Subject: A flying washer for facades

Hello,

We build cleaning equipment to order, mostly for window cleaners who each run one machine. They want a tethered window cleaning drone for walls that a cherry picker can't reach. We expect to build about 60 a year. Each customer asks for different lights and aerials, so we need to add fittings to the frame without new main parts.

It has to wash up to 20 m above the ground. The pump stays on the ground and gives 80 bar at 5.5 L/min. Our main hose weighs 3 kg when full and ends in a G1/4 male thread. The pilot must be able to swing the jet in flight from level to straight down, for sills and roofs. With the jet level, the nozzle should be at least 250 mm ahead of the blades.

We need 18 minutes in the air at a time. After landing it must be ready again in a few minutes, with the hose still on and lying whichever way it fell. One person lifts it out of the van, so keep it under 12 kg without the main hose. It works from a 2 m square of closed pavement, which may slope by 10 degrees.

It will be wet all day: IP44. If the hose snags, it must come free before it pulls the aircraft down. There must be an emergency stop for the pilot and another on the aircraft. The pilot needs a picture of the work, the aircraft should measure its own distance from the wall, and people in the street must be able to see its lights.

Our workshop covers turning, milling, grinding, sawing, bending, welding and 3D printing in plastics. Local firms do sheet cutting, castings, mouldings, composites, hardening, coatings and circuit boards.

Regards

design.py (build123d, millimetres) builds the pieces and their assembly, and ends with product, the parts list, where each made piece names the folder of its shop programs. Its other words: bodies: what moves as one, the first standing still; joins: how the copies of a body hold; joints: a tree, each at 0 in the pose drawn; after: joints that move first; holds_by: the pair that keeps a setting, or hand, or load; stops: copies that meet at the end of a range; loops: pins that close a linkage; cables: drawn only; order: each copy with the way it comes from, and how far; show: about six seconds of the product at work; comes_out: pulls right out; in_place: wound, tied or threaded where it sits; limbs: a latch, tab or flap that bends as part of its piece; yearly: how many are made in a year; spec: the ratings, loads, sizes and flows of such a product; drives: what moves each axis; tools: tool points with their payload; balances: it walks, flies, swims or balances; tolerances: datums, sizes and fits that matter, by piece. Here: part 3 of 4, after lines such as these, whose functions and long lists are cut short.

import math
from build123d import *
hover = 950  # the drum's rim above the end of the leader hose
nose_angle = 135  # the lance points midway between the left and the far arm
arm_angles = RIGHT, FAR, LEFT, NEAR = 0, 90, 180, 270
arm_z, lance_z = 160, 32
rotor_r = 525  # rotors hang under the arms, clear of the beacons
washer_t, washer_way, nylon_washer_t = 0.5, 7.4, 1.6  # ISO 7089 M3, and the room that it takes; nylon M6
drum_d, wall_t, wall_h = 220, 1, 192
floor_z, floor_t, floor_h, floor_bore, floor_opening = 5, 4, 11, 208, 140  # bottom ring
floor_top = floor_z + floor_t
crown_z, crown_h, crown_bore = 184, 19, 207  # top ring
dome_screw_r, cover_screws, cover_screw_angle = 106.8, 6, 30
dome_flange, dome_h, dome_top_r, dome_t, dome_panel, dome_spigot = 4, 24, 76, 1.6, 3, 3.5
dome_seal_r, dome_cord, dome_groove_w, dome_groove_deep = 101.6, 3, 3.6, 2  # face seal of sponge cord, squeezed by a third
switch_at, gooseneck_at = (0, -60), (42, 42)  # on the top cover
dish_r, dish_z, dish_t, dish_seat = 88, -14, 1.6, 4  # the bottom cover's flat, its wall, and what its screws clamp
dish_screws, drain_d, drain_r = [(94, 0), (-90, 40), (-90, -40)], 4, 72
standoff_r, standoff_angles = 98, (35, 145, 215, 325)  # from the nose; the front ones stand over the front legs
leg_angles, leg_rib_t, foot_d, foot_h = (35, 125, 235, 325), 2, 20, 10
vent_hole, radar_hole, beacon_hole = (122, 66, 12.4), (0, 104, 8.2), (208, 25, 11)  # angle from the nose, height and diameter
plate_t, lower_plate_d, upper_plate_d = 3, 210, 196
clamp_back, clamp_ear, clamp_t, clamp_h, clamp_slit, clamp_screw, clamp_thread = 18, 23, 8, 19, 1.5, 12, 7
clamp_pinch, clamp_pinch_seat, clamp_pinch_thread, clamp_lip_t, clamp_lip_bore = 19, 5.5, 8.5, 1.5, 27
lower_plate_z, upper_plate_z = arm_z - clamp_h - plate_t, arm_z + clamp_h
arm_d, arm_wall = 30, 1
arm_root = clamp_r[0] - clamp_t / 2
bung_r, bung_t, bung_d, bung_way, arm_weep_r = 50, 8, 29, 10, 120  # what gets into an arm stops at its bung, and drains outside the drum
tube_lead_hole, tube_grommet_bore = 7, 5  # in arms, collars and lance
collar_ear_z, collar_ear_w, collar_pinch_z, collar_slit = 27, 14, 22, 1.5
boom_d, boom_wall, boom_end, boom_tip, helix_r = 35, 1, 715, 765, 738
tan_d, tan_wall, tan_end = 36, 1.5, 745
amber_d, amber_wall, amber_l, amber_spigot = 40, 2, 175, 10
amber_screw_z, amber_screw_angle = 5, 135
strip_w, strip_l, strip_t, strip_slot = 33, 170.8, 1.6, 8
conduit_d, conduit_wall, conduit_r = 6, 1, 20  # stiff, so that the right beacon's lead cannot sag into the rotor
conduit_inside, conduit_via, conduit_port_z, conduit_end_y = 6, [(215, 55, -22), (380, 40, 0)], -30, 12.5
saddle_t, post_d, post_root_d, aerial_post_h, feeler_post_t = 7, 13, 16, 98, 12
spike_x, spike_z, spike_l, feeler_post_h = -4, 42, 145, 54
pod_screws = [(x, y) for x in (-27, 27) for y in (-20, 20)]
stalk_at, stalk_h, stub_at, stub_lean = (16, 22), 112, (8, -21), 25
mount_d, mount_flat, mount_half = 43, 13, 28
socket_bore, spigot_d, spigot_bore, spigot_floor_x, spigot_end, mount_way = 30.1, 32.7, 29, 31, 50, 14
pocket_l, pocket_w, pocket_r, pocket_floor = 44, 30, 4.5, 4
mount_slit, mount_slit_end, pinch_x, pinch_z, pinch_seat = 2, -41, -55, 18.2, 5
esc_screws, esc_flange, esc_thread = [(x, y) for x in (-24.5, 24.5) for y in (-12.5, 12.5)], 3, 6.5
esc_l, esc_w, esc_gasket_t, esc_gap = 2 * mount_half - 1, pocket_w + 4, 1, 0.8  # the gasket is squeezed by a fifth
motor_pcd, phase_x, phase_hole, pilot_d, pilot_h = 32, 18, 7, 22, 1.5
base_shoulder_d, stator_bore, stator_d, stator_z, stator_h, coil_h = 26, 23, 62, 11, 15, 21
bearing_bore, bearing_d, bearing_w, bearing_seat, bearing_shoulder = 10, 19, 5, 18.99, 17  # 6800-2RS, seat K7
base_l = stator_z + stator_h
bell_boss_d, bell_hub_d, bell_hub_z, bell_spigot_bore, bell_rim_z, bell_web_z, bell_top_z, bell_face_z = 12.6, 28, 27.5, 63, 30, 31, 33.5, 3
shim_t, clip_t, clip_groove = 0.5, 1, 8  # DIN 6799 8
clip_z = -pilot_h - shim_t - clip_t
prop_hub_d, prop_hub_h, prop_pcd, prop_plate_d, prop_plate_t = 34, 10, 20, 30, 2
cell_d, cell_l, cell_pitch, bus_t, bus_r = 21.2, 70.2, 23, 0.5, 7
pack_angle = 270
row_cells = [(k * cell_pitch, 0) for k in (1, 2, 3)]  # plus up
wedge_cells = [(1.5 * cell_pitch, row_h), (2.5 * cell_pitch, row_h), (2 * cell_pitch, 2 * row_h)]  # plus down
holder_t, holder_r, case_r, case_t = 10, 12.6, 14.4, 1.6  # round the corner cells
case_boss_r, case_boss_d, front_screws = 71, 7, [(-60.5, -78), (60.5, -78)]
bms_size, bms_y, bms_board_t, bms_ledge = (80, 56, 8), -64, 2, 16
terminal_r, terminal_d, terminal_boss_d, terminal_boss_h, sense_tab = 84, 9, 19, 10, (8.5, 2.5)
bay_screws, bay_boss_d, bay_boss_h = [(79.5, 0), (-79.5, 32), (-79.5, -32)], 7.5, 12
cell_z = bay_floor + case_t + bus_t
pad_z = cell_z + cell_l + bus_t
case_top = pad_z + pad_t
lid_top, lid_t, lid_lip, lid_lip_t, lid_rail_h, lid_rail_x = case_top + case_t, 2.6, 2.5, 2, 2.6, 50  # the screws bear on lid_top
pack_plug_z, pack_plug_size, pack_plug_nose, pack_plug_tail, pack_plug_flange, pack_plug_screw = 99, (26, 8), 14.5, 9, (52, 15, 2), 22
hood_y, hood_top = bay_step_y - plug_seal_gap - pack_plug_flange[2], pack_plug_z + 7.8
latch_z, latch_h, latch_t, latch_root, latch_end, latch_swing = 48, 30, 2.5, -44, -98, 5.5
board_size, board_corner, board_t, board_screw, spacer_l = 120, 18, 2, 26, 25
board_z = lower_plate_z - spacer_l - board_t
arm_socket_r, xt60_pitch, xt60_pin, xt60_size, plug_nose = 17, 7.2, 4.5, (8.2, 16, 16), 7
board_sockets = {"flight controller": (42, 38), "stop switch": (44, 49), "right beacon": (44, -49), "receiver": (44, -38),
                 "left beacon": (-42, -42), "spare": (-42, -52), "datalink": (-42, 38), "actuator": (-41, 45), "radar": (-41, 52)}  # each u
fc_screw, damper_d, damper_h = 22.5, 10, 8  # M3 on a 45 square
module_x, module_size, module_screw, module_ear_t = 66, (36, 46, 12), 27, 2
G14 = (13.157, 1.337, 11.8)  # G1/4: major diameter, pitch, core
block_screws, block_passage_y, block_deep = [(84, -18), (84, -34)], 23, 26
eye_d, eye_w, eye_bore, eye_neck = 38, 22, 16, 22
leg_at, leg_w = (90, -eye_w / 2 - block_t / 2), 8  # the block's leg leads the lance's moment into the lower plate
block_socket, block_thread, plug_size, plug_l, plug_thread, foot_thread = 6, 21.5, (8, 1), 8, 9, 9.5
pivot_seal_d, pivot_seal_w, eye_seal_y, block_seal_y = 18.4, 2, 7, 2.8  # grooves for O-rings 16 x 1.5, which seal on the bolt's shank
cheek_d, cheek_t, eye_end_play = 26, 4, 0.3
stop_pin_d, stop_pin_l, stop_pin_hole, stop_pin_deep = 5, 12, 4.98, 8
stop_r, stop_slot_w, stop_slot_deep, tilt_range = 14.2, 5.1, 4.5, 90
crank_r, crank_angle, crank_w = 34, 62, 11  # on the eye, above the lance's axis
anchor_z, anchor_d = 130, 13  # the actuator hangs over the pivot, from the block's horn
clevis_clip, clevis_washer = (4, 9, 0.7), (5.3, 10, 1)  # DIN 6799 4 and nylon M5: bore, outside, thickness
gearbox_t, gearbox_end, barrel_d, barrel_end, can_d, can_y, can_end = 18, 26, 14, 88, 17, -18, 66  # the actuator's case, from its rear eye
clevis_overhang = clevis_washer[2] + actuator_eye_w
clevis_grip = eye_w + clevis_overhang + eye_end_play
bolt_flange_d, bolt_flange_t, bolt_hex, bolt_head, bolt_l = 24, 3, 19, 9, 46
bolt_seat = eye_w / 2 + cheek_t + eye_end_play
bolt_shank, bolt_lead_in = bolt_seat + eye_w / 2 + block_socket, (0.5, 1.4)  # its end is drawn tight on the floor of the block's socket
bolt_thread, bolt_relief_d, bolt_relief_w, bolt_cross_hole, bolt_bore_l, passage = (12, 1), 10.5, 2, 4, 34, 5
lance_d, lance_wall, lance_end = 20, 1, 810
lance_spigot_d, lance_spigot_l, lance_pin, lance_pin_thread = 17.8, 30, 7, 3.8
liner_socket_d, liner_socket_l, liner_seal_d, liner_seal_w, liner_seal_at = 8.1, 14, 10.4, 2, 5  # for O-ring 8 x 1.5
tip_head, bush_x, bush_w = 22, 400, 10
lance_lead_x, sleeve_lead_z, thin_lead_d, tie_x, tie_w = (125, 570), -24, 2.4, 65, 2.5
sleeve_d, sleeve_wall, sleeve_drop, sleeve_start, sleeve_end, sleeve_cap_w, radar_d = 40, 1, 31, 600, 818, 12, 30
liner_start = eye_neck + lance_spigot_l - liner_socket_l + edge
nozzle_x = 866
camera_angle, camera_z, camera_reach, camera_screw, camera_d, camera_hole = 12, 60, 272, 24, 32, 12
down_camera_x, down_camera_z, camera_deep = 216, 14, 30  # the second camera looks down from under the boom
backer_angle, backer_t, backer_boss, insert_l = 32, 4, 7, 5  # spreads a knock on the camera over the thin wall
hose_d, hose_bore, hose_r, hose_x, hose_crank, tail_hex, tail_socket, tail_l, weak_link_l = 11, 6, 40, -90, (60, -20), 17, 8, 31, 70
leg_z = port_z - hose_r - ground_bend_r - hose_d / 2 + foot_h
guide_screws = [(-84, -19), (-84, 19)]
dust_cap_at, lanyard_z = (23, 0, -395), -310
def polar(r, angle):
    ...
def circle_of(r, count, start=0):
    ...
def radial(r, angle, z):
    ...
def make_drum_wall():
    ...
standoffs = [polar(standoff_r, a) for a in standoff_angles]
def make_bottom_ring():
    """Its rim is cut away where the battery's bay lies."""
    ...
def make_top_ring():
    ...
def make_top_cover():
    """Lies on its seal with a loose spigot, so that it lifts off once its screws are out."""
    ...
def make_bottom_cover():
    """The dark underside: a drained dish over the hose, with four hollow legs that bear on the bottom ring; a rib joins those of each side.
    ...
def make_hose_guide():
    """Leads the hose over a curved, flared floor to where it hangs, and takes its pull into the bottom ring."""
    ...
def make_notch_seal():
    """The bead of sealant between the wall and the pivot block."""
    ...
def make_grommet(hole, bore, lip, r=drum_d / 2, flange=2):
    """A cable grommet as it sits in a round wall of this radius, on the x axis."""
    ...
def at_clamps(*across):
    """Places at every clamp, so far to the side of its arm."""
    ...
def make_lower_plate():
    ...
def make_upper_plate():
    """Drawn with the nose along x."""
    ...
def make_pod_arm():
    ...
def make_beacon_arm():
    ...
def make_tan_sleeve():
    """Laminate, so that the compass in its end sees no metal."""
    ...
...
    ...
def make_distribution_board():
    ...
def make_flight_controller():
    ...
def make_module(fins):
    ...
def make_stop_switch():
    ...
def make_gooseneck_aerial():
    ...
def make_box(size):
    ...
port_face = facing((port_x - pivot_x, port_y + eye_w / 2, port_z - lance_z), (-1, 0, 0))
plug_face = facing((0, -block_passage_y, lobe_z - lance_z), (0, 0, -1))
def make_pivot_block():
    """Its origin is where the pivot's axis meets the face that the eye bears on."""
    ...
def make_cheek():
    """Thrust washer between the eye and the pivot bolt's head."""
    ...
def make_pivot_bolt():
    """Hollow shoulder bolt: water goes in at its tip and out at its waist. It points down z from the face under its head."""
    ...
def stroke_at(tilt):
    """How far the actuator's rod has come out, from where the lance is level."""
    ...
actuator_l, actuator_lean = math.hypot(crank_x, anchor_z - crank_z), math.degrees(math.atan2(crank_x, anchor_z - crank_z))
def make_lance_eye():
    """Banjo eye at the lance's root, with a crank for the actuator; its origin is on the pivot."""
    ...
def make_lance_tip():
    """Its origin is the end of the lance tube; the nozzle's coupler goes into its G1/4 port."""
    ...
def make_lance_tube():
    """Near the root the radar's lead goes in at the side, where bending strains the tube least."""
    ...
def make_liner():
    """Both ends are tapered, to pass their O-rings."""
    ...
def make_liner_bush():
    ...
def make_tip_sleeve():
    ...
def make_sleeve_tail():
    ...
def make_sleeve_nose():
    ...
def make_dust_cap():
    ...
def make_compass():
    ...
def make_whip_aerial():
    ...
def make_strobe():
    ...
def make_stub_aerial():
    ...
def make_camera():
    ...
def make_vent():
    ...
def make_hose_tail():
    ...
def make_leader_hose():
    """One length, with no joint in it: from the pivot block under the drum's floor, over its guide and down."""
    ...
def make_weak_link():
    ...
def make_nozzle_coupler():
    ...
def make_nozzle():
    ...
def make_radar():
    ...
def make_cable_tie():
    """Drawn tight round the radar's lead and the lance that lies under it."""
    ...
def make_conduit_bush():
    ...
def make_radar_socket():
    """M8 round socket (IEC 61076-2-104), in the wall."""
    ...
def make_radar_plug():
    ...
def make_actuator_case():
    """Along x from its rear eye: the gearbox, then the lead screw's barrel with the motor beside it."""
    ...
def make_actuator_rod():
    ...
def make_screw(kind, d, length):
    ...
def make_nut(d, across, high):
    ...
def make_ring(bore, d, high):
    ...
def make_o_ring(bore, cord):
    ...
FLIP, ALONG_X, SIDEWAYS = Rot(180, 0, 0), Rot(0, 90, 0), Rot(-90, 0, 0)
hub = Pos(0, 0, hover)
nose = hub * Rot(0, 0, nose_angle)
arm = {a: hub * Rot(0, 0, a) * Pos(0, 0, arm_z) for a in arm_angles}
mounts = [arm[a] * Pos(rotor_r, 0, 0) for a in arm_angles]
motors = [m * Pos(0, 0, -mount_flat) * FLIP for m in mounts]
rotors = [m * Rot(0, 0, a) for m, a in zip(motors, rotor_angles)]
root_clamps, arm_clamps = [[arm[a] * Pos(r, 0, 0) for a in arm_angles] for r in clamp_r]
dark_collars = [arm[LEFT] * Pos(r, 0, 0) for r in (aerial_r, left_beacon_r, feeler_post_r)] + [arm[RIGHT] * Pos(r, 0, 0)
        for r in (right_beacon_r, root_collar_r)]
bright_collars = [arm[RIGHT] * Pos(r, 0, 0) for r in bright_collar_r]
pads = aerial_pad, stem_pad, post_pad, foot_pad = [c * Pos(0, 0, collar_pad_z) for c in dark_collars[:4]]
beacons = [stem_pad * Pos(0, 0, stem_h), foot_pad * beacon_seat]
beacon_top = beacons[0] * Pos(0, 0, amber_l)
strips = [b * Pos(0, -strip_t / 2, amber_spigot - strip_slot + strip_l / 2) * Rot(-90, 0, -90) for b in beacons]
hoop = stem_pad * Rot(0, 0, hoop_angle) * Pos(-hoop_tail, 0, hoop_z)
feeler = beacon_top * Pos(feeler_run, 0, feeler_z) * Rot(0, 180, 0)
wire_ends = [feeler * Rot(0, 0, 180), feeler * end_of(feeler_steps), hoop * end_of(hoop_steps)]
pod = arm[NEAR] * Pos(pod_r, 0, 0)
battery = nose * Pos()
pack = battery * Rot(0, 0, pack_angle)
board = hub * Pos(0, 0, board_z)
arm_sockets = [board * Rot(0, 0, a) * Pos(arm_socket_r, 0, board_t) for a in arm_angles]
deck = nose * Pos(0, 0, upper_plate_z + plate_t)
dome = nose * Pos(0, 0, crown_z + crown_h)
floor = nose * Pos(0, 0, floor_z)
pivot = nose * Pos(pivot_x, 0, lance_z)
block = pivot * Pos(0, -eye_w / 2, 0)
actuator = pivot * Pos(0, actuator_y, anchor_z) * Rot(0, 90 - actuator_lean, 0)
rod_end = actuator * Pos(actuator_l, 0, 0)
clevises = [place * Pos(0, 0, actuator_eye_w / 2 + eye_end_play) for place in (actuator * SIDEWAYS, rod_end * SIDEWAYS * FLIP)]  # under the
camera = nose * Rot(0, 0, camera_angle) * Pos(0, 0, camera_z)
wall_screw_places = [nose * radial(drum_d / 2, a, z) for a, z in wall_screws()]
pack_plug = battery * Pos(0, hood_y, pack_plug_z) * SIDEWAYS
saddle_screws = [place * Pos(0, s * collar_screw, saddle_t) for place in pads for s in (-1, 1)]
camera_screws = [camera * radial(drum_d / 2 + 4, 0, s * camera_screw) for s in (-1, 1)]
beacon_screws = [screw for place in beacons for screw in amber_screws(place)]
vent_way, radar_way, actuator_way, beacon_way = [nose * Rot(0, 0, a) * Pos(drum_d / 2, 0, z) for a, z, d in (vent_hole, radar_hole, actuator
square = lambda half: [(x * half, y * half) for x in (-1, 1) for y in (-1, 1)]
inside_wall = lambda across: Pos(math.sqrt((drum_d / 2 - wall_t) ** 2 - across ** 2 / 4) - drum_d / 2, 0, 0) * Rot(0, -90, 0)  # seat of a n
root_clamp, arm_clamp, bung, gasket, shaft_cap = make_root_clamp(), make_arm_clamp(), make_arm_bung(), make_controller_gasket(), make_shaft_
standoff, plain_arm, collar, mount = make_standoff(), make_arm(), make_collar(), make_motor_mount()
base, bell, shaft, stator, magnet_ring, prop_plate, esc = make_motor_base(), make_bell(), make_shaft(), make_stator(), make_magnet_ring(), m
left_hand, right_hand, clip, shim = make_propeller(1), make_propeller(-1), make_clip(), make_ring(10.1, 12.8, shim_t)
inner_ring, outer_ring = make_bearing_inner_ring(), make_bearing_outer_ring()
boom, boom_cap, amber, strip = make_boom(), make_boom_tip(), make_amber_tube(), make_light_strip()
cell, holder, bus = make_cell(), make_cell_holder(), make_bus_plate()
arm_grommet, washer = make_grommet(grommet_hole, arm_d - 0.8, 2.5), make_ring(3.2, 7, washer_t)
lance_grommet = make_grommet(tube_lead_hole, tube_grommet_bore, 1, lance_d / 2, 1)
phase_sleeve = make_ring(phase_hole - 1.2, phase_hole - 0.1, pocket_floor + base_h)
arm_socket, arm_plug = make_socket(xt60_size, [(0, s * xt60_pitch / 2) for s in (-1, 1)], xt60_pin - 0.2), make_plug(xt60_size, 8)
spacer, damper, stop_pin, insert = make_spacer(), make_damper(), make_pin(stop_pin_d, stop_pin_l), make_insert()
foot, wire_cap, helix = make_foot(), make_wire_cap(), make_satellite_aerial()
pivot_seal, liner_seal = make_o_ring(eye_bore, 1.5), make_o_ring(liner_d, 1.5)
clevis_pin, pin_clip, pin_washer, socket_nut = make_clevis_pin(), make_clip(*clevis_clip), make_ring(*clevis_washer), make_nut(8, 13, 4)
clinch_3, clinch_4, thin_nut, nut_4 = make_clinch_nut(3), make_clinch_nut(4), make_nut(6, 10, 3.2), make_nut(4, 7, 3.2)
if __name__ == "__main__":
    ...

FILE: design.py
    cap_3 = {n: make_screw("cap", 3, n) for n in (8, 12, 20)}
    button_3 = {n: make_screw("button", 3, n) for n in (4, 6, 8, 10)}
    button_4, cap_4, pan = {n: make_screw("button", 4, n) for n in (10, 12)}, make_screw("cap", 4, 10), {n: make_screw("pan", 2.9, n) for n in (9.5, 13)}

    assembly = Compound(children=[
        nose * make_drum_wall(),  # Drum wall-1
        floor * make_bottom_ring(),  # Bottom ring-1
        nose * Pos(0, 0, crown_z) * make_top_ring(),  # Top ring-1
        dome * make_top_cover(),  # Top cover-1
        nose * make_bottom_cover(),  # Bottom cover-1
        dome * Pos(0, 0, dome_groove_deep / 2) * make_o_ring(2 * dome_seal_r - dome_cord, dome_cord),  # Top seal-1
        nose * make_notch_seal(),  # Notch seal-1
        *[place * button_3[6] for place in wall_screw_places],  # Wall screw
        *[dome * Pos(x, y, dome_flange) * button_3[10] for x, y in circle_of(dome_screw_r, cover_screws, cover_screw_angle)],  # Top cover screw
        *[floor * Pos(x, y, -dish_seat) * FLIP * button_4[12] for x, y in dish_screws + guide_screws],  # Bottom cover screw
        *[floor * Pos(x, y, floor_t) * clinch_4 for x, y in dish_screws + guide_screws],  # Ring nut
        *[nose * Pos(*polar(standoff_r, a), leg_z) * foot for a in leg_angles],  # Foot
        *[arm[a] * arm_grommet for a in arm_angles],  # Arm grommet
        vent_way * ALONG_X * make_vent(),  # Vent-1
        vent_way * inside_wall(18) * make_nut(12, 18, 6),  # Vent nut-1
        radar_way * ALONG_X * make_radar_socket(),  # Radar socket-1
        *[place * inside_wall(13) * socket_nut for place in (radar_way, actuator_way)],  # Socket nut
        radar_way * ALONG_X * make_radar_plug(),  # Radar plug-1
        actuator_way * ALONG_X * make_radar_socket(),  # Actuator socket-1
        actuator_way * ALONG_X * make_radar_plug(),  # Actuator plug-1
        beacon_way * Pos(-drum_d / 2, 0, 0) * make_grommet(beacon_hole[2], conduit_d - 0.5, 1.5),  # Conduit grommet-1

        hub * Pos(0, 0, lower_plate_z) * make_lower_plate(),  # Lower plate-1
        nose * Pos(0, 0, upper_plate_z) * make_upper_plate(),  # Upper plate-1
        *[place * root_clamp for place in root_clamps],  # Root clamp
        *[place * arm_clamp for place in arm_clamps],  # Arm clamp
        *[place * Pos(0, clamp_pinch, clamp_pinch_seat) * cap_3[12] for place in root_clamps + arm_clamps],  # Clamp bolt
        *[hub * Pos(p.X, p.Y, z) * turn * button_3[8] for z, turn in ((lower_plate_z, FLIP), (upper_plate_z + plate_t, Pos())) for p in at_clamps(-clamp_screw, clamp_screw)],  # Plate screw
        *[place * Pos(0, 0, clamp_h) * button_3[6] for place in root_clamps],  # Arm screw
        *[nose * Pos(x, y, floor_top) * standoff for x, y in standoffs],  # Standoff
        *[nose * Pos(x, y, z) * turn * button_4[10] for z, turn in ((floor_z, FLIP), (lower_plate_z + plate_t, Pos())) for x, y in standoffs],  # Standoff screw

        *[arm[a] * Pos(arm_root, 0, 0) * plain_arm for a in (RIGHT, FAR)],  # Arm
        arm[LEFT] * Pos(arm_root, 0, 0) * make_beacon_arm(),  # Beacon arm-1
        arm[NEAR] * Pos(arm_root, 0, 0) * make_pod_arm(),  # Pod arm-1
        *[arm[a] * Pos(bung_r, 0, 0) * ALONG_X * bung for a in arm_angles],  # Arm bung
        *[place * collar for place in dark_collars],  # Collar
        *[place * collar for place in bright_collars],  # Bright collar
        *[place * Pos(0, collar_ear_w / 2, -collar_pinch_z) * SIDEWAYS * cap_3[12] for place in dark_collars + bright_collars],  # Collar screw
        *[place * mount for place in mounts],  # Motor mount
        *[place * Pos(pinch_x, pinch_seat, pinch_z) * SIDEWAYS * cap_3[12] for place in mounts],  # Pinch screw
        *[place * Pos(pinch_x, 0, -mount_d / 2) * FLIP * button_3[8] for place in mounts],  # Cross screw
        *[place * Pos(0, 0, pocket_floor - mount_flat) * shaft_cap for place in mounts],  # Shaft cap
        *[place * Pos(0, 0, mount_flat) * gasket for place in mounts],  # Controller gasket
        *[place * Pos(0, 0, mount_flat + esc_gap) * esc for place in mounts],  # Motor controller
        *[place * Pos(x, y, mount_flat + esc_gap + esc_flange) * cap_3[8] for place in mounts for x, y in esc_screws],  # Controller screw

        *[place * base for place in motors],  # Motor base
        *[place * stator for place in motors],  # Stator
        *[place * Pos(0, 0, z) * outer_ring for place in motors for z in (-pilot_h, base_l - bearing_w)],  # Bearing outer ring
        *[place * Pos(0, 0, z) * inner_ring for place in motors for z in (-pilot_h, base_l - bearing_w)],  # Bearing inner ring
        *[place * Pos(x, y, -pocket_floor) * FLIP * cap_4 for place in motors for x, y in circle_of(motor_pcd / 2, 4, 45)],  # Motor screw
        *[place * Pos(phase_x, 0, -pocket_floor) * phase_sleeve for place in motors],  # Phase sleeve
        *[place * bell for place in rotors],  # Bell
        *[place * magnet_ring for place in rotors],  # Magnet ring
        *[place * shaft for place in rotors],  # Shaft
        *[place * Pos(0, 0, clip_z + clip_t) * shim for place in rotors],  # Wave washer
        *[place * Pos(0, 0, clip_z) * clip for place in rotors],  # Shaft clip
        *[place * Pos(0, 0, bell_face_z) * left_hand for place in rotors[::2]],  # Anticlockwise propeller
        *[place * Pos(0, 0, bell_face_z) * right_hand for place in rotors[1::2]],  # Clockwise propeller
        *[place * Pos(0, 0, bell_face_z + prop_hub_h) * prop_plate for place in rotors],  # Propeller plate
        *[place * Pos(x, y, bell_face_z + prop_hub_h + prop_plate_t) * cap_3[20] for place in rotors for x, y in circle_of(prop_pcd / 2, 4, 45)],  # Propeller screw

        *[arm[a] * Pos(rotor_r + mount_half, 0, 0) * boom for a in (RIGHT, NEAR)],  # Boom
        *[arm[a] * Pos(boom_end, 0, 0) * boom_cap for a in (RIGHT, NEAR)],  # Boom tip
        *[arm[a] * Pos(helix_r, 0, boom_d / 2 + 4) * helix for a in (RIGHT, NEAR)],  # Satellite aerial
        arm[FAR] * Pos(rotor_r + mount_half, 0, 0) * make_tan_sleeve(),  # Tan sleeve-1
        arm[FAR] * Pos(tan_end, 0, 0) * make_sleeve_plug(),  # Sleeve plug-1
        arm[FAR] * Pos(tan_end - 24, 0, 0) * make_compass(),  # Compass-1
        arm[LEFT] * Pos(rotor_r + spigot_end, 0, 0) * make_arm_cap(),  # Arm cap-1

        stem_pad * make_beacon_stem(),  # Beacon stem-1
        beacon_top * make_beacon_cap(),  # Beacon cap-1
        foot_pad * make_beacon_foot(),  # Beacon foot-1
        arm[RIGHT] * make_conduit(),  # Conduit-1
        beacon_way * Pos(-conduit_inside, 0, 0) * make_conduit_bush(),  # Conduit bush-1
        beacons[1] * Pos(0, 0, amber_l) * make_beacon_hood(),  # Beacon hood-1
        *[place * Rot(0, 0, amber_screw_angle) * Rot(0, -90, 0) * amber for place in beacons],  # Amber tube
        *[place * pan[9.5] for place in beacon_screws],  # Beacon screw
        *[place * strip for place in strips],  # Light strip
        aerial_pad * make_aerial_post(),  # Aerial post-1
        aerial_pad * Pos(0, 0, aerial_post_h) * make_whip_aerial(),  # Whip aerial-1
        post_pad * make_feeler_post(),  # Feeler post-1
        *[place * washer for place in saddle_screws + camera_screws],  # Washer
        *[place * Pos(0, 0, washer_t) * cap_3[12] for place in saddle_screws],  # Saddle screw
        hoop * make_hoop_wire(),  # Hoop wire-1
        feeler * make_feeler_wire(),  # Feeler wire-1
        *[place * wire_cap for place in wire_ends],  # Wire cap
        post_pad * loop_root * Rot(90, 0, 0) * make_loop_wire(),  # Loop wire-1
        post_pad * Pos(spike_x, 0, spike_z) * Rot(0, -90, 0) * make_spike_wire(),  # Spike wire-1

        pod * Rot(0, -90, 0) * make_grommet(tube_lead_hole, thin_lead_d, 1, arm_d / 2, 1),  # Pod grommet-1
        pod * make_pod_top(),  # Pod top-1
        pod * make_pod_bottom(),  # Pod bottom-1
        *[pod * Pos(x, y, -5) * FLIP * pan[13] for x, y in pod_screws],  # Pod screw
        pod * Pos(0, 34, -4) * make_box((34, 22, 11)),  # Radio receiver-1
        pod * Pos(*stalk_at, stalk_h) * make_strobe(),  # Strobe-1
        pod * stub_seat * make_stub_aerial(),  # Stub aerial-1

        camera * make_camera_boom(),  # Camera boom-1
        camera * Pos(camera_reach - 30, 0, 0) * make_camera(),  # Camera-1
        camera * Pos(down_camera_x, 0, -down_camera_z) * ALONG_X * make_camera(),  # Down camera-1
        *[place * Pos(0, 0, washer_t) * cap_3[12] for place in camera_screws],  # Camera screw
        camera * make_camera_backer(),  # Camera backer-1
        *[camera * radial(drum_d / 2 - wall_t - backer_boss, 0, s * camera_screw) * FLIP * insert for s in (-1, 1)],  # Insert

        nose * make_battery_bay(),  # Battery bay-1
        *[floor * Pos(x, y, 0) * FLIP * pan[13] for x, y in bay_screws],  # Bay screw
        battery * make_battery_case(),  # Battery case-1
        *[pack * Pos(p.X, p.Y, cell_z) * cell for p in cell_places(row_cells)],  # Cell
        *[pack * Pos(p.X, p.Y, cell_z + cell_l) * FLIP * cell for p in cell_places(wedge_cells)],  # Cell
        *[pack * Pos(0, 0, z) * holder for z in (cell_z + 1, cell_z + cell_l - holder_t - 1)],  # Cell holder
        *[pack * Rot(0, 0, 60 * k) * Pos(0, 0, cell_z - bus_t) * bus for k in range(6)],  # Bus plate
        *[pack * Rot(0, 0, 60 * k) * Pos(0, 0, pad_z) * FLIP * bus for k in range(1, 6)],  # Bus plate

        pack * Pos(0, 0, pad_z - bus_t) * make_plus_plate(),  # Plus plate-1
        pack * Pos(0, 0, pad_z) * FLIP * make_minus_plate(),  # Minus plate-1
        pack * Pos(0, 0, pad_z) * make_battery_pad(),  # Battery pad-1
        battery * Pos(0, 0, case_top) * make_protection_board(),  # Protection board-1
        *[battery * Pos(x, y, pad_z - bus_t - 3.2) * nut_4 for x, y in terminals],  # Terminal nut
        *[battery * Pos(x, y, case_top + bms_board_t) * button_4[12] for x, y in terminals],  # Terminal screw
        battery * make_battery_lid(),  # Battery lid-1
        *[battery * Pos(x, y, lid_top) * pan[9.5] for x, y in deck_screws + front_screws],  # Lid screw
        pack_plug * make_battery_plug(),  # Battery plug-1
        *[battery * place * pan[9.5] for place in plug_screws(hood_y + pack_plug_flange[2])],  # Plug screw
        pack_plug * Pos(0, 0, pack_plug_flange[2]) * make_plug_seal(),  # Plug seal-1

        board * make_distribution_board(),  # Distribution board-1
        nose * Pos(0, 0, board_z) * make_battery_socket(),  # Battery socket-1
        *[place * arm_socket for place in arm_sockets],  # Arm socket
        board * Pos(*board_sockets["spare"], board_t) * make_box((8, 6, 7)),  # Spare socket-1
        *[place * Pos(0, 0, xt60_size[2]) * arm_plug for place in arm_sockets],  # Arm plug
        *[board * Pos(x, y, board_t) * spacer for x, y in square(board_screw)],  # Spacer
        *[hub * Pos(x, y, z) * turn * button_3[8] for z, turn in ((board_z, FLIP), (lower_plate_z + plate_t, Pos())) for x, y in square(board_screw)],  # Spacer screw
        *[deck * Pos(x, y, -plate_t) * FLIP * clinch_3 for x, y in square(fc_screw)],  # Damper nut
        *[deck * Pos(x, y, 0) * damper for x, y in square(fc_screw)],  # Damper
        deck * Pos(0, 0, damper_h) * make_flight_controller(),  # Flight controller-1
        *[deck * Pos(x, y, damper_h + 2) * button_3[6] for x, y in square(fc_screw)],  # Damper screw
        deck * Pos(-module_x, 0, 0) * make_module(0),  # Satellite receiver-1
        deck * Pos(module_x, 0, 0) * make_module(8),  # Datalink radio-1
        *[deck * Pos(x * module_x, y * module_screw, -plate_t) * FLIP * clinch_3 for x, y in square(1)],  # Module nut
        *[deck * Pos(x * module_x, y * module_screw, module_ear_t) * button_3[8] for x, y in square(1)],  # Module screw
        dome * Pos(*switch_at, dome_h) * make_stop_switch(),  # Stop switch-1
        dome * Pos(*switch_at, dome_h) * thin_nut,  # Switch nut-1
        dome * Pos(*gooseneck_at, dome_h) * make_ring(6.4, 12, nylon_washer_t),  # Sealing washer-1
        dome * Pos(*gooseneck_at, dome_h + nylon_washer_t) * Rot(0, 0, 45) * make_gooseneck_aerial(),  # Video aerial-1
        dome * Pos(*gooseneck_at, dome_h - dome_panel) * FLIP * thin_nut,  # Aerial nut-1

        block * make_pivot_block(),  # Pivot block-1
        *[floor * Pos(x, y, 0) * FLIP * button_4[12] for x, y in block_screws],  # Block screw
        nose * Pos(*leg_at, lower_plate_z + plate_t) * button_4[10],  # Leg screw-1
        block * plug_face * make_screw("plug", plug_size[0], plug_l),  # Passage plug-1
        *[block * Pos(0, -stop_pin_deep, s * stop_r) * SIDEWAYS * stop_pin for s in (1, -1)],  # Stop pin
        block * Pos(0, -block_seal_y, 0) * SIDEWAYS * pivot_seal,  # Block seal-1
        pivot * Pos(0, eye_w / 2, 0) * SIDEWAYS * make_cheek(),  # Cheek-1
        pivot * Pos(0, bolt_seat, 0) * SIDEWAYS * make_pivot_bolt(),  # Pivot bolt-1
        actuator * make_actuator_case(),  # Actuator case-1
        rod_end * make_actuator_rod(),  # Actuator rod-1
        *[place * clevis_pin for place in clevises],  # Clevis pin
        *[place * Pos(0, 0, -clevis_overhang - eye_end_play) * pin_washer for place in clevises],  # Clevis washer
        *[place * Pos(0, 0, -clevis_grip - clevis_clip[2]) * pin_clip for place in clevises],  # Clevis clip
        block * port_face * make_hose_tail(),  # Hose tail-1
        nose * make_hose_guide(),  # Hose guide-1
        nose * make_leader_hose(),  # Leader hose-1
        nose * Pos(hose_x, 0, -hover) * make_weak_link(),  # Weak link-1
        hub * Pos(*dust_cap_at) * make_dust_cap(),  # Dust cap-1

        pivot * make_lance_eye(),  # Lance eye-1
        *[pivot * Pos(0, s * eye_seal_y, 0) * SIDEWAYS * pivot_seal for s in (-1, 1)],  # Eye seal
        pivot * Pos(eye_neck, 0, 0) * make_lance_tube(),  # Lance tube-1
        *[pivot * Pos(x, 0, 0) * Rot(turn, 0, 0) * ALONG_X * lance_grommet for x, turn in zip(lance_lead_x, (90, 0))],  # Lance grommet
        pivot * Pos(tie_x, 0, (lance_d + thin_lead_d) / 2) * make_cable_tie(),  # Lance tie-1
        pivot * Pos(liner_start, 0, 0) * make_liner(),  # Liner-1
        pivot * Pos(bush_x, 0, 0) * make_liner_bush(),  # Liner bush-1
        *[pivot * Pos(x, 0, 0) * ALONG_X * liner_seal for x in (eye_neck + lance_spigot_l - liner_seal_at - 1, lance_end - lance_spigot_l + liner_seal_at + 1)],  # Liner seal
        pivot * Pos(lance_end, 0, 0) * make_lance_tip(),  # Lance tip-1
        *[pivot * Pos(x, 0, lance_d / 2) * button_3[4] for x in (eye_neck + lance_pin, lance_end - lance_pin)],  # Lance screw
        pivot * Pos(lance_end + tip_head, 0, 0) * ALONG_X * make_nozzle_coupler(),  # Nozzle coupler-1
        pivot * Pos(nozzle_x, 0, 0) * ALONG_X * make_nozzle(),  # Nozzle-1
        pivot * Pos(sleeve_start, 0, -sleeve_drop) * make_tip_sleeve(),  # Tip sleeve-1
        pivot * Pos(sleeve_start, 0, 0) * make_sleeve_tail(),  # Sleeve tail-1
        pivot * Pos(sleeve_end, 0, 0) * Rot(0, 0, 180) * make_sleeve_nose(),  # Sleeve nose-1
        pivot * Pos(sleeve_end + sleeve_cap_w, 0, -sleeve_drop) * make_radar(),  # Radar-1
    ])


# ---------------------------------------------------------------- product

def at(place, x=0, y=0, z=0):
    return [round(v, 3) for v in (place * Pos(x, y, z)).position]


def way(place, x, y, z):
    return [round(v, 4) for v in ((place * Pos(x, y, z)).position - place.position).normalized()]


def each(name, first, last=None):
    """Copies 1 to first, or first to last."""
    return [f"{name}-{k}" for k in (range(first, last + 1) if last else range(1, first + 1))]


def share(name, count, k):
    """The count copies that belong to arm k."""
    return each(name, k * count + 1, (k + 1) * count)


def made(name, material, finish, **more):
    return {name: {"folder": name.lower().replace(" ", "_"), "material": material, "finish": finish, **more}}


def unit(bought, finish, material, grams, *threads):
    return {"bought": bought, "finish": finish, "material": material, "grams": grams, **({"threads": list(threads)} if threads else {})}


def thread(male, size, start, end):
    return {"male": male, "d": size[0], "pitch": size[1], "from": [0, 0, start], "to": [0, 0, end]}


def put(copies, place=None, toward=(0, 0, 1), travel=30):
    return {"put": [copies] if isinstance(copies, str) else copies, "from": way(place or hub, *toward), "travel": travel}


def group(name, first, *steps):
    return {"group": name, "steps": [{"put": [first]}, *steps]}


def lead(d, finish, *stops):
    """Each stop is a place, a point in it and the direction there; on the frame, unless the place is the lance's, the actuator's or the battery's."""
    through = [["lance" if place is pivot else "actuator" if place is actuator else "battery" if place is battery else "frame",
                at(place, *point), way(place, *direction)] for place, point, direction in stops]
    return {"d": d, "finish": finish, "through": through}


def cores(colours, *stops):
    """Single wires of 1 that run in a round bundle, as thick as a thin lead."""
    def beside(point, direction, x, y):
        return tuple(Plane(point, z_dir=direction).from_local_coords((x, y, 0)))
    return [lead(1, f"{colour} rubber", *[(place, beside(point, direction, *shift), direction) for place, point, direction in stops])
            for colour, shift in zip(colours, circle_of((thin_lead_d - 1) / 2, len(colours)))]


X, Y, Z, BACK, ASIDE, UNDER = (1, 0, 0), (0, 1, 0), (0, 0, 1), (-1, 0, 0), (0, -1, 0), (0, 0, -1)
AL, NYLON, SPRING, BLACK, BRIGHT = "aluminium 6061-T6", "PA12", "stainless spring steel 301", "black anodised", "polished aluminium"
M3, MOTOR = (3, 0.5), "frameless outrunner motor 6215, 24 slots, 28 poles, 170 rpm/V, 48 V 1100 W"
BEARING = "sealed stainless ball bearing 6800-2RS, 10 x 19 x 5"
ACTUATOR = "linear servo actuator IP66, 12 V 12 W, stroke 50, 300 N, 4 mm/s, self-locking to 500 N, with potentiometer, end switches and CAN"
M8_SOCKET = unit("panel socket M8, 4 poles, IP67, with seal", "nickel", "brass", 6, thread(True, (8, 1), 0, -7), thread(False, (8, 1), 3, 10))
M8_PLUG = unit("field-wired cable plug M8, 4 poles, IP67", "black plastic", "PA6", 6, thread(True, (8, 1), 4, 10))
sides = ["right", "far", "left", "near"]
tubes = ["Arm-1", "Arm-2", "Beacon arm-1", "Pod arm-1"]
propellers = ["Anticlockwise propeller-1", "Clockwise propeller-1", "Anticlockwise propeller-2", "Clockwise propeller-2"]
collars_on = [["Collar-5", "Bright collar-1", "Bright collar-2", "Collar-4"], [], each("Collar", 3), []]
collar_screws_on = [each("Collar screw", 4, 7), [], each("Collar screw", 3), []]
row_of, wedge_of = lambda k: share("Cell", 3, k), lambda k: share("Cell", 3, 6 + k)
lance_copies = ["Lance eye-1", "Lance tube-1", "Liner-1", "Liner bush-1", "Lance tip-1", "Nozzle coupler-1",
                "Nozzle-1", "Tip sleeve-1", "Sleeve tail-1", "Sleeve nose-1", "Radar-1", "Lance tie-1", "Clevis pin-2", "Clevis washer-2", "Clevis clip-2",
                *each("Eye seal", 2), *each("Liner seal", 2), *each("Lance screw", 2), *each("Lance grommet", 2)]
battery_copies = ["Battery case-1", "Battery lid-1", "Battery pad-1", "Battery plug-1", "Plug seal-1", "Protection board-1", "Plus plate-1", "Minus plate-1",
                  *each("Cell", 36), *each("Cell holder", 2), *each("Bus plate", 11), *each("Terminal nut", 2), *each("Terminal screw", 2),
                  *each("Lid screw", 6), *each("Plug screw", 2)]
latches = {"front latch": 1, "rear latch": -1}


def motor_steps(k):
    n, place = k + 1, motors[k]
    rotor = group(f"rotor {n}", f"Bell-{n}", put(f"Shaft-{n}", place, Z, 60), put(f"Magnet ring-{n}", place, UNDER))
    return group(f"motor {n}", f"Motor base-{n}",
                 put([f"Bearing outer ring-{2 * n - 1}", f"Bearing inner ring-{2 * n - 1}"], place, UNDER, 15),
                 put([f"Bearing outer ring-{2 * n}", f"Bearing inner ring-{2 * n}"], place, Z, 15),
                 put(f"Stator-{n}", place), rotor, put(f"@rotor {n}", place, Z, 50), put(f"Wave washer-{n}", place, UNDER, 10),
                 put(f"Shaft clip-{n}", rotors[k], BACK, 20))


def boom_steps(n, k):
    return [group(f"boom {n}", f"Boom-{n}", put(f"Boom tip-{n}", mounts[k], X), put(f"Satellite aerial-{n}")), put(f"@boom {n}", mounts[k], X)]


def beacon_steps(k):
    return [put(f"Light strip-{k + 1}", beacons[k], Z, 20), put(f"Amber tube-{k + 1}", beacons[k], Z, 190),
            *[put(f"Beacon screw-{n + 1}", beacon_screws[n], Z, 15) for n in (2 * k, 2 * k + 1)]]


def dress_steps(k):
    """What an arm carries goes on at the bench, where its leads are threaded while both ends are open."""
    if arm_angles[k] == RIGHT:
        return boom_steps(1, k)
    if arm_angles[k] == FAR:
        return [group("compass boom", "Tan sleeve-1", put("Compass-1", mounts[k], X, 40), put("Sleeve plug-1", mounts[k], X)), put("@compass boom", mounts[k], X)]
    if arm_angles[k] == LEFT:
        return [put("Arm cap-1", mounts[k], X), put(["Aerial post-1", "Beacon stem-1", "Feeler post-1"]),
                put(each("Washer", 6), travel=130), put(each("Saddle screw", 6), travel=130), put("Whip aerial-1"), *beacon_steps(0)]
    return [*boom_steps(2, k), group("pod top", "Pod top-1", put("Strobe-1"), put("Stub aerial-1", pod * stub_seat)),
            group("pod bottom", "Pod bottom-1", put("Radio receiver-1")),
            put("Pod grommet-1"), put("@pod top"), put("@pod bottom", hub, UNDER), put(each("Pod screw", 4), hub, UNDER, 40)]


def arm_steps(k):
    n, place = k + 1, mounts[k]
    drive = group(f"drive {n}", f"Motor mount-{n}", motor_steps(k), put(f"@motor {n}", place, UNDER),
                  put([*share("Motor screw", 4, k), f"Phase sleeve-{n}", f"Shaft cap-{n}"], place, Z, 45))
    collars = [put(collars_on[k], place, X, 400), put(collar_screws_on[k], place, Y)] if collars_on[k] else []
    return [group(f"arm {n}", tubes[k], *collars, drive, put(f"@drive {n}", place, X, 50), put(f"Cross screw-{n}", place, UNDER, 15),
                  put(f"Pinch screw-{n}", place, Y), *dress_steps(k), put(f"Controller gasket-{n}"), put(f"Motor controller-{n}"),
                  put(share("Controller screw", 4, k)), put(f"Arm bung-{n}", place, BACK)),
            put(f"@arm {n}", place, X, 100), put([f"Arm screw-{n}", f"Clamp bolt-{n}", f"Clamp bolt-{n + 4}"], travel=50)]


def through_bung(k, y, z):
    return [(arm[arm_angles[k]], (bung_r + x, y, z), X) for x in (0, bung_t)]


def from_controller(x, side):
    """From a socket in the flight controller's side, round its edge and in under it to the hole in the upper plate."""
    bend, edge_y, under = 3 * thin_lead_d, side * (fc_screw + 5.5), 3
    return [(deck, (x, side * (fc_screw - 4.5), under + 2 * bend), (0, side, 0)), (deck, (x, edge_y, under + 2 * bend), (0, side, 0)),
            (deck, (x, edge_y + side * bend, under + bend), UNDER), (deck, (x, edge_y, under), (0, -side, 0)),
            (deck, (x, side * 17, under), (0, -side, 0)), (deck, (x, side * 9, -5), UNDER)]


def from_window(name, k):
    """From a socket of the board, up through the lower plate and between two clamps into an arm."""
    place = arm[arm_angles[k]]
    return [socket(name), (place, (40, 40, -18), Z), (place, (29, 29, -3), (-1, -1, 0.3)), (place, (22, 13, 2), ASIDE), (place, (33, 2.6, 2), X),
            *through_bung(k, 2.6, 2)]


def arm_leads(k):
    place, mount_place = arm[arm_angles[k]], mounts[k]
    plug_top, esc_z = board_z + board_t + xt60_size[2] + 8 - arm_z, mount_flat + esc_gap
    power = [lead(3.6, colour, (place, (arm_socket_r, s * xt60_pitch / 2, plug_top), Z), (place, (arm_root, s * 2.5, -1.9), X), *through_bung(k, s * 1.9, -1.9),
                  (mount_place, (-60, s * 2.2, 0), X), (mount_place, (-mount_flat, s * 2.2, 0), X), (mount_place, (0, s * 2.2, esc_z), Z))
             for s, colour in ((1, "red rubber"), (-1, "black rubber"))]
    x, y = (math.copysign(1, v) for v in polar(1, arm_angles[k] - nose_angle))
    signal = lead(2.4, "white plastic", *from_controller(8 * x, y), (place, (26, 0, 3), X), *through_bung(k, 0, 3), (mount_place, (-60, 0, 4.2), X),
                  (mount_place, (-19, 0, 4.2), X), (mount_place, (-10, 0, esc_z), Z))
    phases = [lead(2.4, colour, (mount_place, (phase_x + x, y, esc_z), UNDER), (mount_place, (phase_x + x, y, -mount_flat - stator_z), UNDER))
              for (x, y), colour in zip(circle_of(1.6, 3, 180), ("blue rubber", "yellow rubber", "black rubber"))]
    return [*power, signal, *phases]


def through_mount(k):
    """The run of a thin lead along an arm and on into its boom."""
    return [*through_bung(k, -2.6, 2), (mounts[k], (-60, -4.6, -3.4), X), (mounts[k], (spigot_end, -4.6, -3.4), X)]


def sense_wire(k, side):
    """From a plate's tab, under the lid's deck, to the protection board; those of the lower plates rise through the middle of the pack."""
    x, y, _ = Vector(sense_tab[0], side * sense_tab[1]).rotate(Axis.Z, pack_angle + 60 * k)
    z = pad_z + (2 if side > 0 else 0.6)
    start = [(battery, (x, y, cell_z), Z), (battery, (x, y, z - 4), Z), (battery, (x, y - 4, z), ASIDE)] if side > 0 else [(battery, (x, y, z), ASIDE)]
    return lead(1.2, "white plastic", *start, (battery, (x, hood_y - 4, z), ASIDE), (battery, (x, bms_rear, z + 6), ASIDE))


def socket(name):
    return board, (*board_sockets[name], board_t + 7), Z


bms_rear = bms_y + bms_size[1] / 2
strip_socket = (0, 3.2, amber_spigot - strip_slot + 1)
module_face, module_back = module_x - module_size[0] / 2, module_x + module_size[0] / 2
in_conduit = [(arm[RIGHT], tuple(run @ t), tuple(run % t)) for run in conduit_path().order_edges()
              for t in ((0, 0.5) if run.geom_type == GeomType.CIRCLE else (0,))]

product = {
    "name": "Tethered facade-washing quadcopter",
    "yearly": 60,
    "balances": True,
    "pieces": {
        **made("Drum wall", "aluminium 5052-H32", BRIGHT), **made("Bottom ring", AL, BLACK), **made("Top ring", AL, BRIGHT),
        **made("Top cover", NYLON, "black plastic"), **made("Bottom cover", NYLON, "black plastic"),
        **made("Lower plate", AL, BLACK), **made("Upper plate", AL, BLACK), **made("Standoff", AL, "aluminium"),
        **made("Root clamp", AL, "aluminium"), **made("Arm clamp", AL, "aluminium"), **made("Arm bung", "foam", "dark grey foam"),
        **made("Controller gasket", "rubber EPDM", "black rubber"), **made("Shaft cap", NYLON, "black plastic"),
        **made("Arm", AL, BLACK), **made("Beacon arm", AL, BLACK), **made("Pod arm", AL, BLACK),
        **made("Collar", AL, BLACK), **made("Bright collar", AL, "aluminium", folder="collar"), **made("Motor mount", AL, BLACK),
        **made("Motor base", AL, BLACK), **made("Bell", AL, BLACK), **made("Shaft", "stainless steel 420", "stainless steel"),
        **made("Propeller plate", AL, "aluminium"),
        **made("Boom", AL, BLACK), **made("Boom tip", NYLON, "black plastic"), **made("Tan sleeve", "phenolic laminate", "#a8835a plastic"),
        **made("Sleeve plug", NYLON, "black plastic"), **made("Arm cap", NYLON, "black plastic"),
        **made("Beacon stem", NYLON, "#45291a plastic"), **made("Beacon cap", NYLON, "#8a5a16 plastic"), **made("Beacon foot", NYLON, "black plastic"),
        **made("Beacon hood", NYLON, "white plastic"),
        **made("Amber tube", "PC", "#cf7c12 plastic"), **made("Light strip", "FR4", "white plastic"),
        **made("Aerial post", NYLON, "light grey plastic"), **made("Feeler post", NYLON, "black plastic"),
        **made("Hoop wire", SPRING, "blackened steel"), **made("Feeler wire", SPRING, "blackened steel"), **made("Loop wire", SPRING, "blackened steel"),
        **made("Spike wire", SPRING, "blackened steel"), **made("Conduit", "aluminium 5052-H32", BLACK), **made("Camera backer", NYLON, "black plastic"),
        **made("Pod top", NYLON, "black plastic"), **made("Pod bottom", NYLON, "black plastic"), **made("Camera boom", NYLON, "#4a3c2c plastic"),
        **made("Cell holder", NYLON, "black plastic"), **made("Battery lid", NYLON, "black plastic"), **made("Battery pad", "foam", "dark grey foam"),
        **made("Battery bay", NYLON, "black plastic"), **made("Battery case", NYLON, "black plastic"), **made("Plug seal", "foam", "black foam"),
        **made("Bus plate", "copper", "copper"), **made("Plus plate", "copper", "copper"), **made("Minus plate", "copper", "copper"),
        **made("Distribution board", "FR4", "green plastic"),
        **made("Hose guide", NYLON, "#3a2a1c plastic"), **made("Pivot block", AL, "#5c5850 anodised"), **made("Cheek", "acetal (POM)", "black plastic"),
        **made("Pivot bolt", "stainless steel 316", "stainless steel", threads=[thread(True, bolt_thread, -bolt_shank - bolt_relief_w, -bolt_l)]),
        **made("Lance eye", AL, "#5c5850 anodised"), **made("Lance tube", AL, BLACK), **made("Liner", "stainless steel 316", "stainless steel"),
        **made("Liner bush", NYLON, "white plastic"), **made("Lance tip", AL, BLACK),
        **made("Tip sleeve", AL, "#c4beb0 anodised"), **made("Sleeve tail", NYLON, "#4a4438 plastic"), **made("Sleeve nose", NYLON, "#4a4438 plastic"),

        "Stator": unit(MOTOR, "copper", "steel", 175),
        "Magnet ring": unit(MOTOR, "blackened steel", "steel", 85),
        "Bearing outer ring": unit(BEARING, "stainless steel", "stainless steel", 3.6), "Bearing inner ring": unit(BEARING, "stainless steel", "stainless steel", 1.8),
        "Wave washer": unit("wave spring washer 10 x 13, stainless", "stainless steel", "stainless steel", 0.2),  # 0.9 high when free, drawn flat
        "Shaft clip": {"bought": "DIN6799 8", "finish": "stainless steel", "material": SPRING},
        "Anticlockwise propeller": unit("carbon propeller 24 x 7.2 inch CCW", "#2c2e32 plastic", "carbon fibre", 66),
        "Clockwise propeller": unit("carbon propeller 24 x 7.2 inch CW", "#2c2e32 plastic", "carbon fibre", 66),
        "Motor controller": unit("potted sensorless motor controller 12S 50 V 60 A, settable current limit, bullet and signal sockets underneath", BLACK, "aluminium", 48),
        "Cell": unit("tabless lithium-ion cell 21700, 3.7 V 4.5 Ah 60 A, 8 mOhm", "#3c6ea5 plastic", "steel", 67),
        "Protection board": unit("battery protection board 12S 150 A with MOSFET main switch, precharge, stop input, balancer, fuse, thermistor and CAN",
                                 "green plastic", "FR4", 55),
        "Battery plug": unit("blind-mate battery plug, 2 power and 4 signal poles, 150 A, floats 1 mm in its flange", "black plastic", "PA6", 12),
        "Battery socket": unit("right-angle board socket, 2 power and 4 signal poles, 150 A", "black plastic", "PA6", 12),
        "Arm socket": unit("board socket XT60, female, 60 A", "yellow plastic", "PA6", 4),
        "Spare socket": unit("surface-mounted board socket, 2 poles, 3 A", "white plastic", "PA6", 1),
        "Arm plug": unit("cable plug XT60, male, 60 A", "yellow plastic", "PA6", 3.5),
        "Flight controller": unit("flight controller with gyroscopes, accelerometers and barometer, two supply inputs, 5 V 3 W", "orange plastic", "aluminium", 55),
        "Satellite receiver": unit("RTK satellite receiver for two aerials, 5 V 1 W", "dark grey plastic", "aluminium", 30),
        "Datalink radio": unit("video and telemetry radio, 12 V 5 W", "aluminium", "aluminium", 38),
        "Radio receiver": unit("potted control receiver IP67 with strobe and stop outputs, 5 V 0.5 W", "dark grey plastic", "ABS", 10),
        "Compass": unit("potted compass module, 5 V 0.2 W", "black plastic", "ABS", 12),
        "Radar": unit("radar distance sensor 60 GHz IP67, 12 V 1.5 W", "white plastic", "PBT", 45),
        "Camera": unit("sealed camera module IP67, picture 100 degrees each way, 12 V 2 W, with a socket for a second head, whose picture it sends beside its own",
                       "black plastic", "aluminium", 38),
        "Down camera": unit("sealed camera head IP67, picture 100 degrees each way, 1 W, fed by the camera module", "black plastic", "aluminium", 38),
        "Strobe": unit("LED strobe IP67, 5 V 1 W", "white plastic", "PC", 15),
        "Satellite aerial": unit("helical satellite aerial L1/L2", "black plastic", "ASA", 18),
        "Whip aerial": unit("whip aerial 433 MHz", "#30343a plastic", "ASA", 40),
        "Stub aerial": unit("stub aerial 2.4 GHz", "black plastic", "TPU", 9),
        "Video aerial": unit("gooseneck aerial 2.4 GHz", "#30343a plastic", "TPU", 22, thread(True, (6, 1), 0, -9)),
        "Stop switch": unit("sealed toggle switch M6 x 0.75, 28 V 3 A", "red plastic", "brass", 5, thread(True, (6, 0.75), -3, 5)),
        "Vent": unit("membrane vent M12 x 1.5", "black plastic", "PA6", 3, thread(True, (12, 1.5), 0, -10)),
        "Vent nut": unit("nylon lock nut M12 x 1.5", "black plastic", "PA6", 1, thread(False, (12, 1.5), 0, 6)),
        "Spacer": unit("hexagon spacer M3 x 25, tapped through", "aluminium", "aluminium", 1.3, thread(False, M3, 0, spacer_l)),
        "Damper": unit("silicone damper 10 x 8, M3 stud and M3 insert", "blue rubber", "silicone",
                       1.5, thread(True, M3, 0, -5), thread(False, M3, damper_h, damper_h - 5)),
        "Radar socket": M8_SOCKET, "Radar plug": M8_PLUG, "Actuator socket": M8_SOCKET, "Actuator plug": M8_PLUG,
        "Actuator case": unit(ACTUATOR, BLACK, "aluminium", 80), "Actuator rod": unit(ACTUATOR, "stainless steel", "stainless steel", 20),
        "Clevis pin": unit("clevis pin 5 x 32 with head, grooved for DIN 6799 4", "stainless steel", "stainless steel 316", 5.6),
        "Hose tail": unit("swivelling crimp hose tail DN6 x G1/4 with seal, 250 bar", "stainless steel", "stainless steel 316", 38, thread(True, G14, 0, -11)),
        "Leader hose": unit("aramid-braided water hose DN6, 250 bar, least bend radius 40", "#9a5a50 plastic", "TPU", 78),
        "Weak link": unit("swivelling breakaway quick coupling G1/4, parts at 100 N, 250 bar", "stainless steel", "stainless steel 316", 70, thread(False, G14, 0, 13)),
        "Wire cap": unit("vinyl end cap for 3 mm wire", "black rubber", "PVC", 0.8),
        "Dust cap": unit("dust cap for the hose's coupling, on a lanyard with a sliding rubber loop", "black rubber", "rubber EPDM", 8),
        "Nozzle coupler": unit("locking quick coupler G1/4 with seals, 250 bar", "stainless steel", "stainless steel 316", 34, thread(True, G14, 0, -11)),
        "Nozzle": unit("quick-release nozzle 1/4 inch, 15 degree fan, orifice 1.0, 250 bar", "stainless steel", "stainless steel 420", 22),
        "Passage plug": unit("taper plug DIN 906 M8 x 1", "stainless steel", "stainless steel 316", 2.7, thread(True, plug_size, 0, -plug_l)),  # its 1:16 taper is left out
        "Arm grommet": unit("rubber grommet for 30 mm tube, hole 36", "black rubber", "rubber EPDM", 4),
        "Conduit grommet": unit("rubber grommet 5.5 x 11", "black rubber", "rubber EPDM", 0.4),
        "Conduit bush": unit("nylon cable bush 3 x 4 with flange", "white plastic", "PA6", 0.1),
        "Pod grommet": unit("rubber grommet 2.4 x 7", "black rubber", "rubber EPDM", 0.3),
        "Lance tie": unit("cable tie 2.5 x 100", "black plastic", "PA6", 0.3),
        "Top seal": unit("closed-cell EPDM sponge cord 3 mm, joined to a ring", "black foam", "foam", 2),
        "Notch seal": unit("bead of neutral-cure silicone sealant", "grey rubber", "silicone", 0.2),
        "Lance grommet": unit("rubber grommet 5 x 7", "black rubber", "rubber EPDM", 0.2),
        "Phase sleeve": unit("silicone cable sleeve 5.8 x 7", "red rubber", "silicone", 0.2),
        **{name: {"bought": "ORING " + size, "material": "rubber EPDM"}
           for name, size in (("Block seal", "16x1.5"), ("Eye seal", "16x1.5"), ("Liner seal", "8x1.5"))},
        **{name: {"bought": size, "finish": "stainless steel", "material": "stainless steel 316"} for size, names in {
            "ISO7380 M3x4": ["Lance screw"], "ISO7380 M3x6": ["Wall screw", "Damper screw", "Arm screw"],
            "ISO7380 M3x8": ["Cross screw", "Spacer screw", "Plate screw", "Module screw"], "ISO7380 M3x10": ["Top cover screw"],
            "ISO7380 M4x10": ["Standoff screw", "Leg screw"], "ISO7380 M4x12": ["Terminal screw", "Block screw"], "ISO4762 M3x8": ["Controller screw"],
            "ISO4762 M3x12": ["Collar screw", "Pinch screw", "Camera screw", "Saddle screw", "Clamp bolt"],
            "ISO4762 M3x20": ["Propeller screw"], "ISO4762 M4x10": ["Motor screw"], "ISO7089 M3": ["Washer"],
            "ISO4032 M4": ["Terminal nut"], "ISO4035 M6x0.75": ["Switch nut"], "ISO4035 M6": ["Aerial nut"], "ISO4035 M8x1": ["Socket nut"],
            "ISO2338 5x12": ["Stop pin"],
            "TAPPING 2.9x9.5": ["Lid screw", "Plug screw", "Beacon screw"], "TAPPING 2.9x13": ["Pod screw", "Bay screw"],
            "CLINCH M3": ["Damper nut", "Module nut"], "CLINCH M4": ["Ring nut"]}.items() for name in names},
        "Bottom cover screw": {"bought": "ISO7380 M4x12", "finish": "blackened steel", "material": "stainless steel 316"},
        "Clevis clip": {"bought": "DIN6799 4", "finish": "stainless steel", "material": SPRING}, "Clevis washer": {"bought": "NYLON M5", "finish": "black plastic"},
        "Sealing washer": {"bought": "NYLON M6", "finish": "black plastic"}, "Insert": {"bought": "INSERT M3x5"}, "Foot": {"bought": "FOOT 20x10"},
    },
    "bodies": {
        "frame": ["Drum wall-1"],
        **{f"rotor {side}": [f"Bell-{k + 1}", f"Magnet ring-{k + 1}", f"Shaft-{k + 1}", f"Wave washer-{k + 1}",
                             f"Shaft clip-{k + 1}", propellers[k], f"Propeller plate-{k + 1}",
                             *share("Bearing inner ring", 2, k), *share("Propeller screw", 4, k)] for k, side in enumerate(sides)},
        "lance": lance_copies,
        "actuator": ["Actuator case-1"],
        "actuator rod": ["Actuator rod-1"],
        "battery": battery_copies,
    },
    # Screws in metal are set with medium threadlocker; those through the wall, and the passage plug, with thread sealant.
    # The pivot bolt is drawn tight on its shoulder at 25 N m, with threadlocker. The pilots of the aerial post and beacon stem are bedded in sealant.
    "joins": [
        *[[nut, plate, "press"] for name, count, plate in (("Ring nut", 5, "Bottom ring-1"), ("Damper nut", 4, "Upper plate-1"), ("Module nut", 4, "Upper plate-1"))
          for nut in each(name, count)],
        *[[tubes[k], piece, "clamp"] for k in range(4) for piece in (f"Root clamp-{k + 1}", f"Arm clamp-{k + 1}", f"Motor mount-{k + 1}", *collars_on[k])],
        *[[insert, "Camera backer-1", "press"] for insert in each("Insert", 2)],  # knurled, and melted in
        *[join for k in range(4) for join in ([f"Stator-{k + 1}", f"Motor base-{k + 1}", "glue"], [f"Magnet ring-{k + 1}", f"Bell-{k + 1}", "glue"],
                [f"Phase sleeve-{k + 1}", f"Motor base-{k + 1}", "glue"], [f"Shaft-{k + 1}", f"Bell-{k + 1}", "press"],
                [f"Arm socket-{k + 1}", "Distribution board-1", "solder"], [f"Foot-{k + 1}", "Bottom cover-1", "glue"],
                [f"Shaft cap-{k + 1}", f"Motor mount-{k + 1}", "glue"], [f"Arm bung-{k + 1}", tubes[k], "glue"])],
        *[[f"Arm plug-{k + 1}", f"Arm socket-{k + 1}", "press"] for k in range(4)],  # held by their sprung contacts, and pulled by hand
        *[[f"Bearing outer ring-{k + 1}", f"Motor base-{k // 2 + 1}", "press"] for k in range(8)],
        *[["Drum wall-1", piece, "glue"] for piece in ("Bottom ring-1", "Top ring-1", "Notch seal-1", "Battery bay-1")],  # silicone sealant
        *[[a, b, "glue"] for a, b in (("Notch seal-1", "Pivot block-1"), ("Battery bay-1", "Bottom ring-1"), ("Battery lid-1", "Battery case-1"),
                                      ("Pod top-1", "Pod bottom-1"), ("Cell holder-1", "Battery case-1"), ("Cell holder-2", "Battery case-1"))],  # the same
        *[[a, b, "glue"] for a, b in (  # epoxy; silicone sealant at the amber tubes and sensors
            ("Boom-1", "Motor mount-1"), ("Boom-2", "Motor mount-4"), ("Boom tip-1", "Boom-1"), ("Boom tip-2", "Boom-2"),
            ("Satellite aerial-1", "Boom tip-1"), ("Satellite aerial-2", "Boom tip-2"),
            ("Tan sleeve-1", "Motor mount-2"), ("Compass-1", "Tan sleeve-1"), ("Sleeve plug-1", "Tan sleeve-1"), ("Arm cap-1", "Motor mount-3"),
            ("Beacon cap-1", "Amber tube-1"), ("Conduit-1", "Beacon foot-1"), ("Conduit bush-1", "Conduit-1"),
            ("Beacon hood-1", "Amber tube-2"), ("Whip aerial-1", "Aerial post-1"),
            ("Wire cap-1", "Feeler wire-1"), ("Wire cap-2", "Feeler wire-1"), ("Wire cap-3", "Hoop wire-1"),
            ("Hoop wire-1", "Beacon stem-1"), ("Feeler wire-1", "Beacon cap-1"), ("Loop wire-1", "Feeler post-1"), ("Spike wire-1", "Feeler post-1"),
            ("Radio receiver-1", "Pod bottom-1"), ("Strobe-1", "Pod top-1"), ("Stub aerial-1", "Pod top-1"),
            ("Camera-1", "Camera boom-1"), ("Down camera-1", "Camera boom-1"), ("Camera backer-1", "Drum wall-1"), ("Protection board-1", "Battery pad-1"), ("Plug seal-1", "Battery plug-1"),
            ("Lance tube-1", "Lance eye-1"), ("Lance tip-1", "Lance tube-1"), ("Liner bush-1", "Liner-1"),
            ("Sleeve tail-1", "Lance tube-1"), ("Sleeve nose-1", "Lance tip-1"),
            ("Tip sleeve-1", "Sleeve tail-1"), ("Tip sleeve-1", "Sleeve nose-1"), ("Radar-1", "Sleeve nose-1"))],
        *[[cell, holder, "glue"] for k in range(6) for cell in row_of(k) + wedge_of(k) for holder in each("Cell holder", 2)],
        *[[plate, cell, "weld"] for k in range(6) for plate, cells in (  # laser spot welds on the cells' ends
            (f"Bus plate-{k + 1}", row_of(k) + wedge_of(k)), (f"Bus plate-{k + 6}" if k else "Plus plate-1", row_of(k)),
            (f"Bus plate-{k + 7}" if k < 5 else "Minus plate-1", wedge_of(k))) for cell in cells],
        ["Battery socket-1", "Distribution board-1", "solder"], ["Spare socket-1", "Distribution board-1", "solder"],
        ["Pod top-1", "Pod arm-1", "clamp"], ["Pod bottom-1", "Pod arm-1", "clamp"], ["Lance tie-1", "Lance tube-1", "tie"],
        *[[pin, "Pivot block-1", "press"] for pin in each("Stop pin", 2)],
        ["Hose tail-1", "Leader hose-1", "crimp"], ["Weak link-1", "Leader hose-1", "crimp"],
        ["Nozzle-1", "Nozzle coupler-1", "snap"],  # a ball lock, freed by its sleeve
    ],
    "joints": [
        *[{"name": f"rotor {side}", "type": "hinge", "on": "frame", "moves": f"rotor {side}", "at": at(place, z=stator_z), "axis": [0, 0, 1]}
          for side, place in zip(sides, motors)],
        # The lance is level for take-off and landing. The actuator lowers it in flight, and its lead screw holds it with the current off.
        # The eye's bore, its O-rings and both clevis pins run in silicone grease.
        {"name": "lance tilt", "type": "hinge", "on": "frame", "moves": "lance", "at": at(pivot), "axis": way(pivot, *Y), "range": [0, tilt_range]},
        {"name": "actuator swing", "type": "hinge", "on": "frame", "moves": "actuator", "at": at(actuator), "axis": way(actuator, *ASIDE),
         "range": [0, round(math.degrees(math.asin(crank_r / anchor_z)) - actuator_lean, 2)]},
        {"name": "actuator stroke", "type": "slide", "on": "actuator", "moves": "actuator rod", "at": at(actuator, barrel_end), "axis": way(actuator, *X),
         "range": [0, round(stroke_at(tilt_range), 2)]},
        # The pack is changed while the aircraft stands on its feet, with the hose on.
        {"name": "battery", "type": "slide", "on": "frame", "moves": "battery", "at": at(battery, z=latch_z), "axis": way(battery, *ASIDE),
         "range": [0, 200], "comes_out": True, "after": {name: latch_swing for name in latches}, "holds_by": ["Battery case-1", "Battery bay-1"]},
    ],
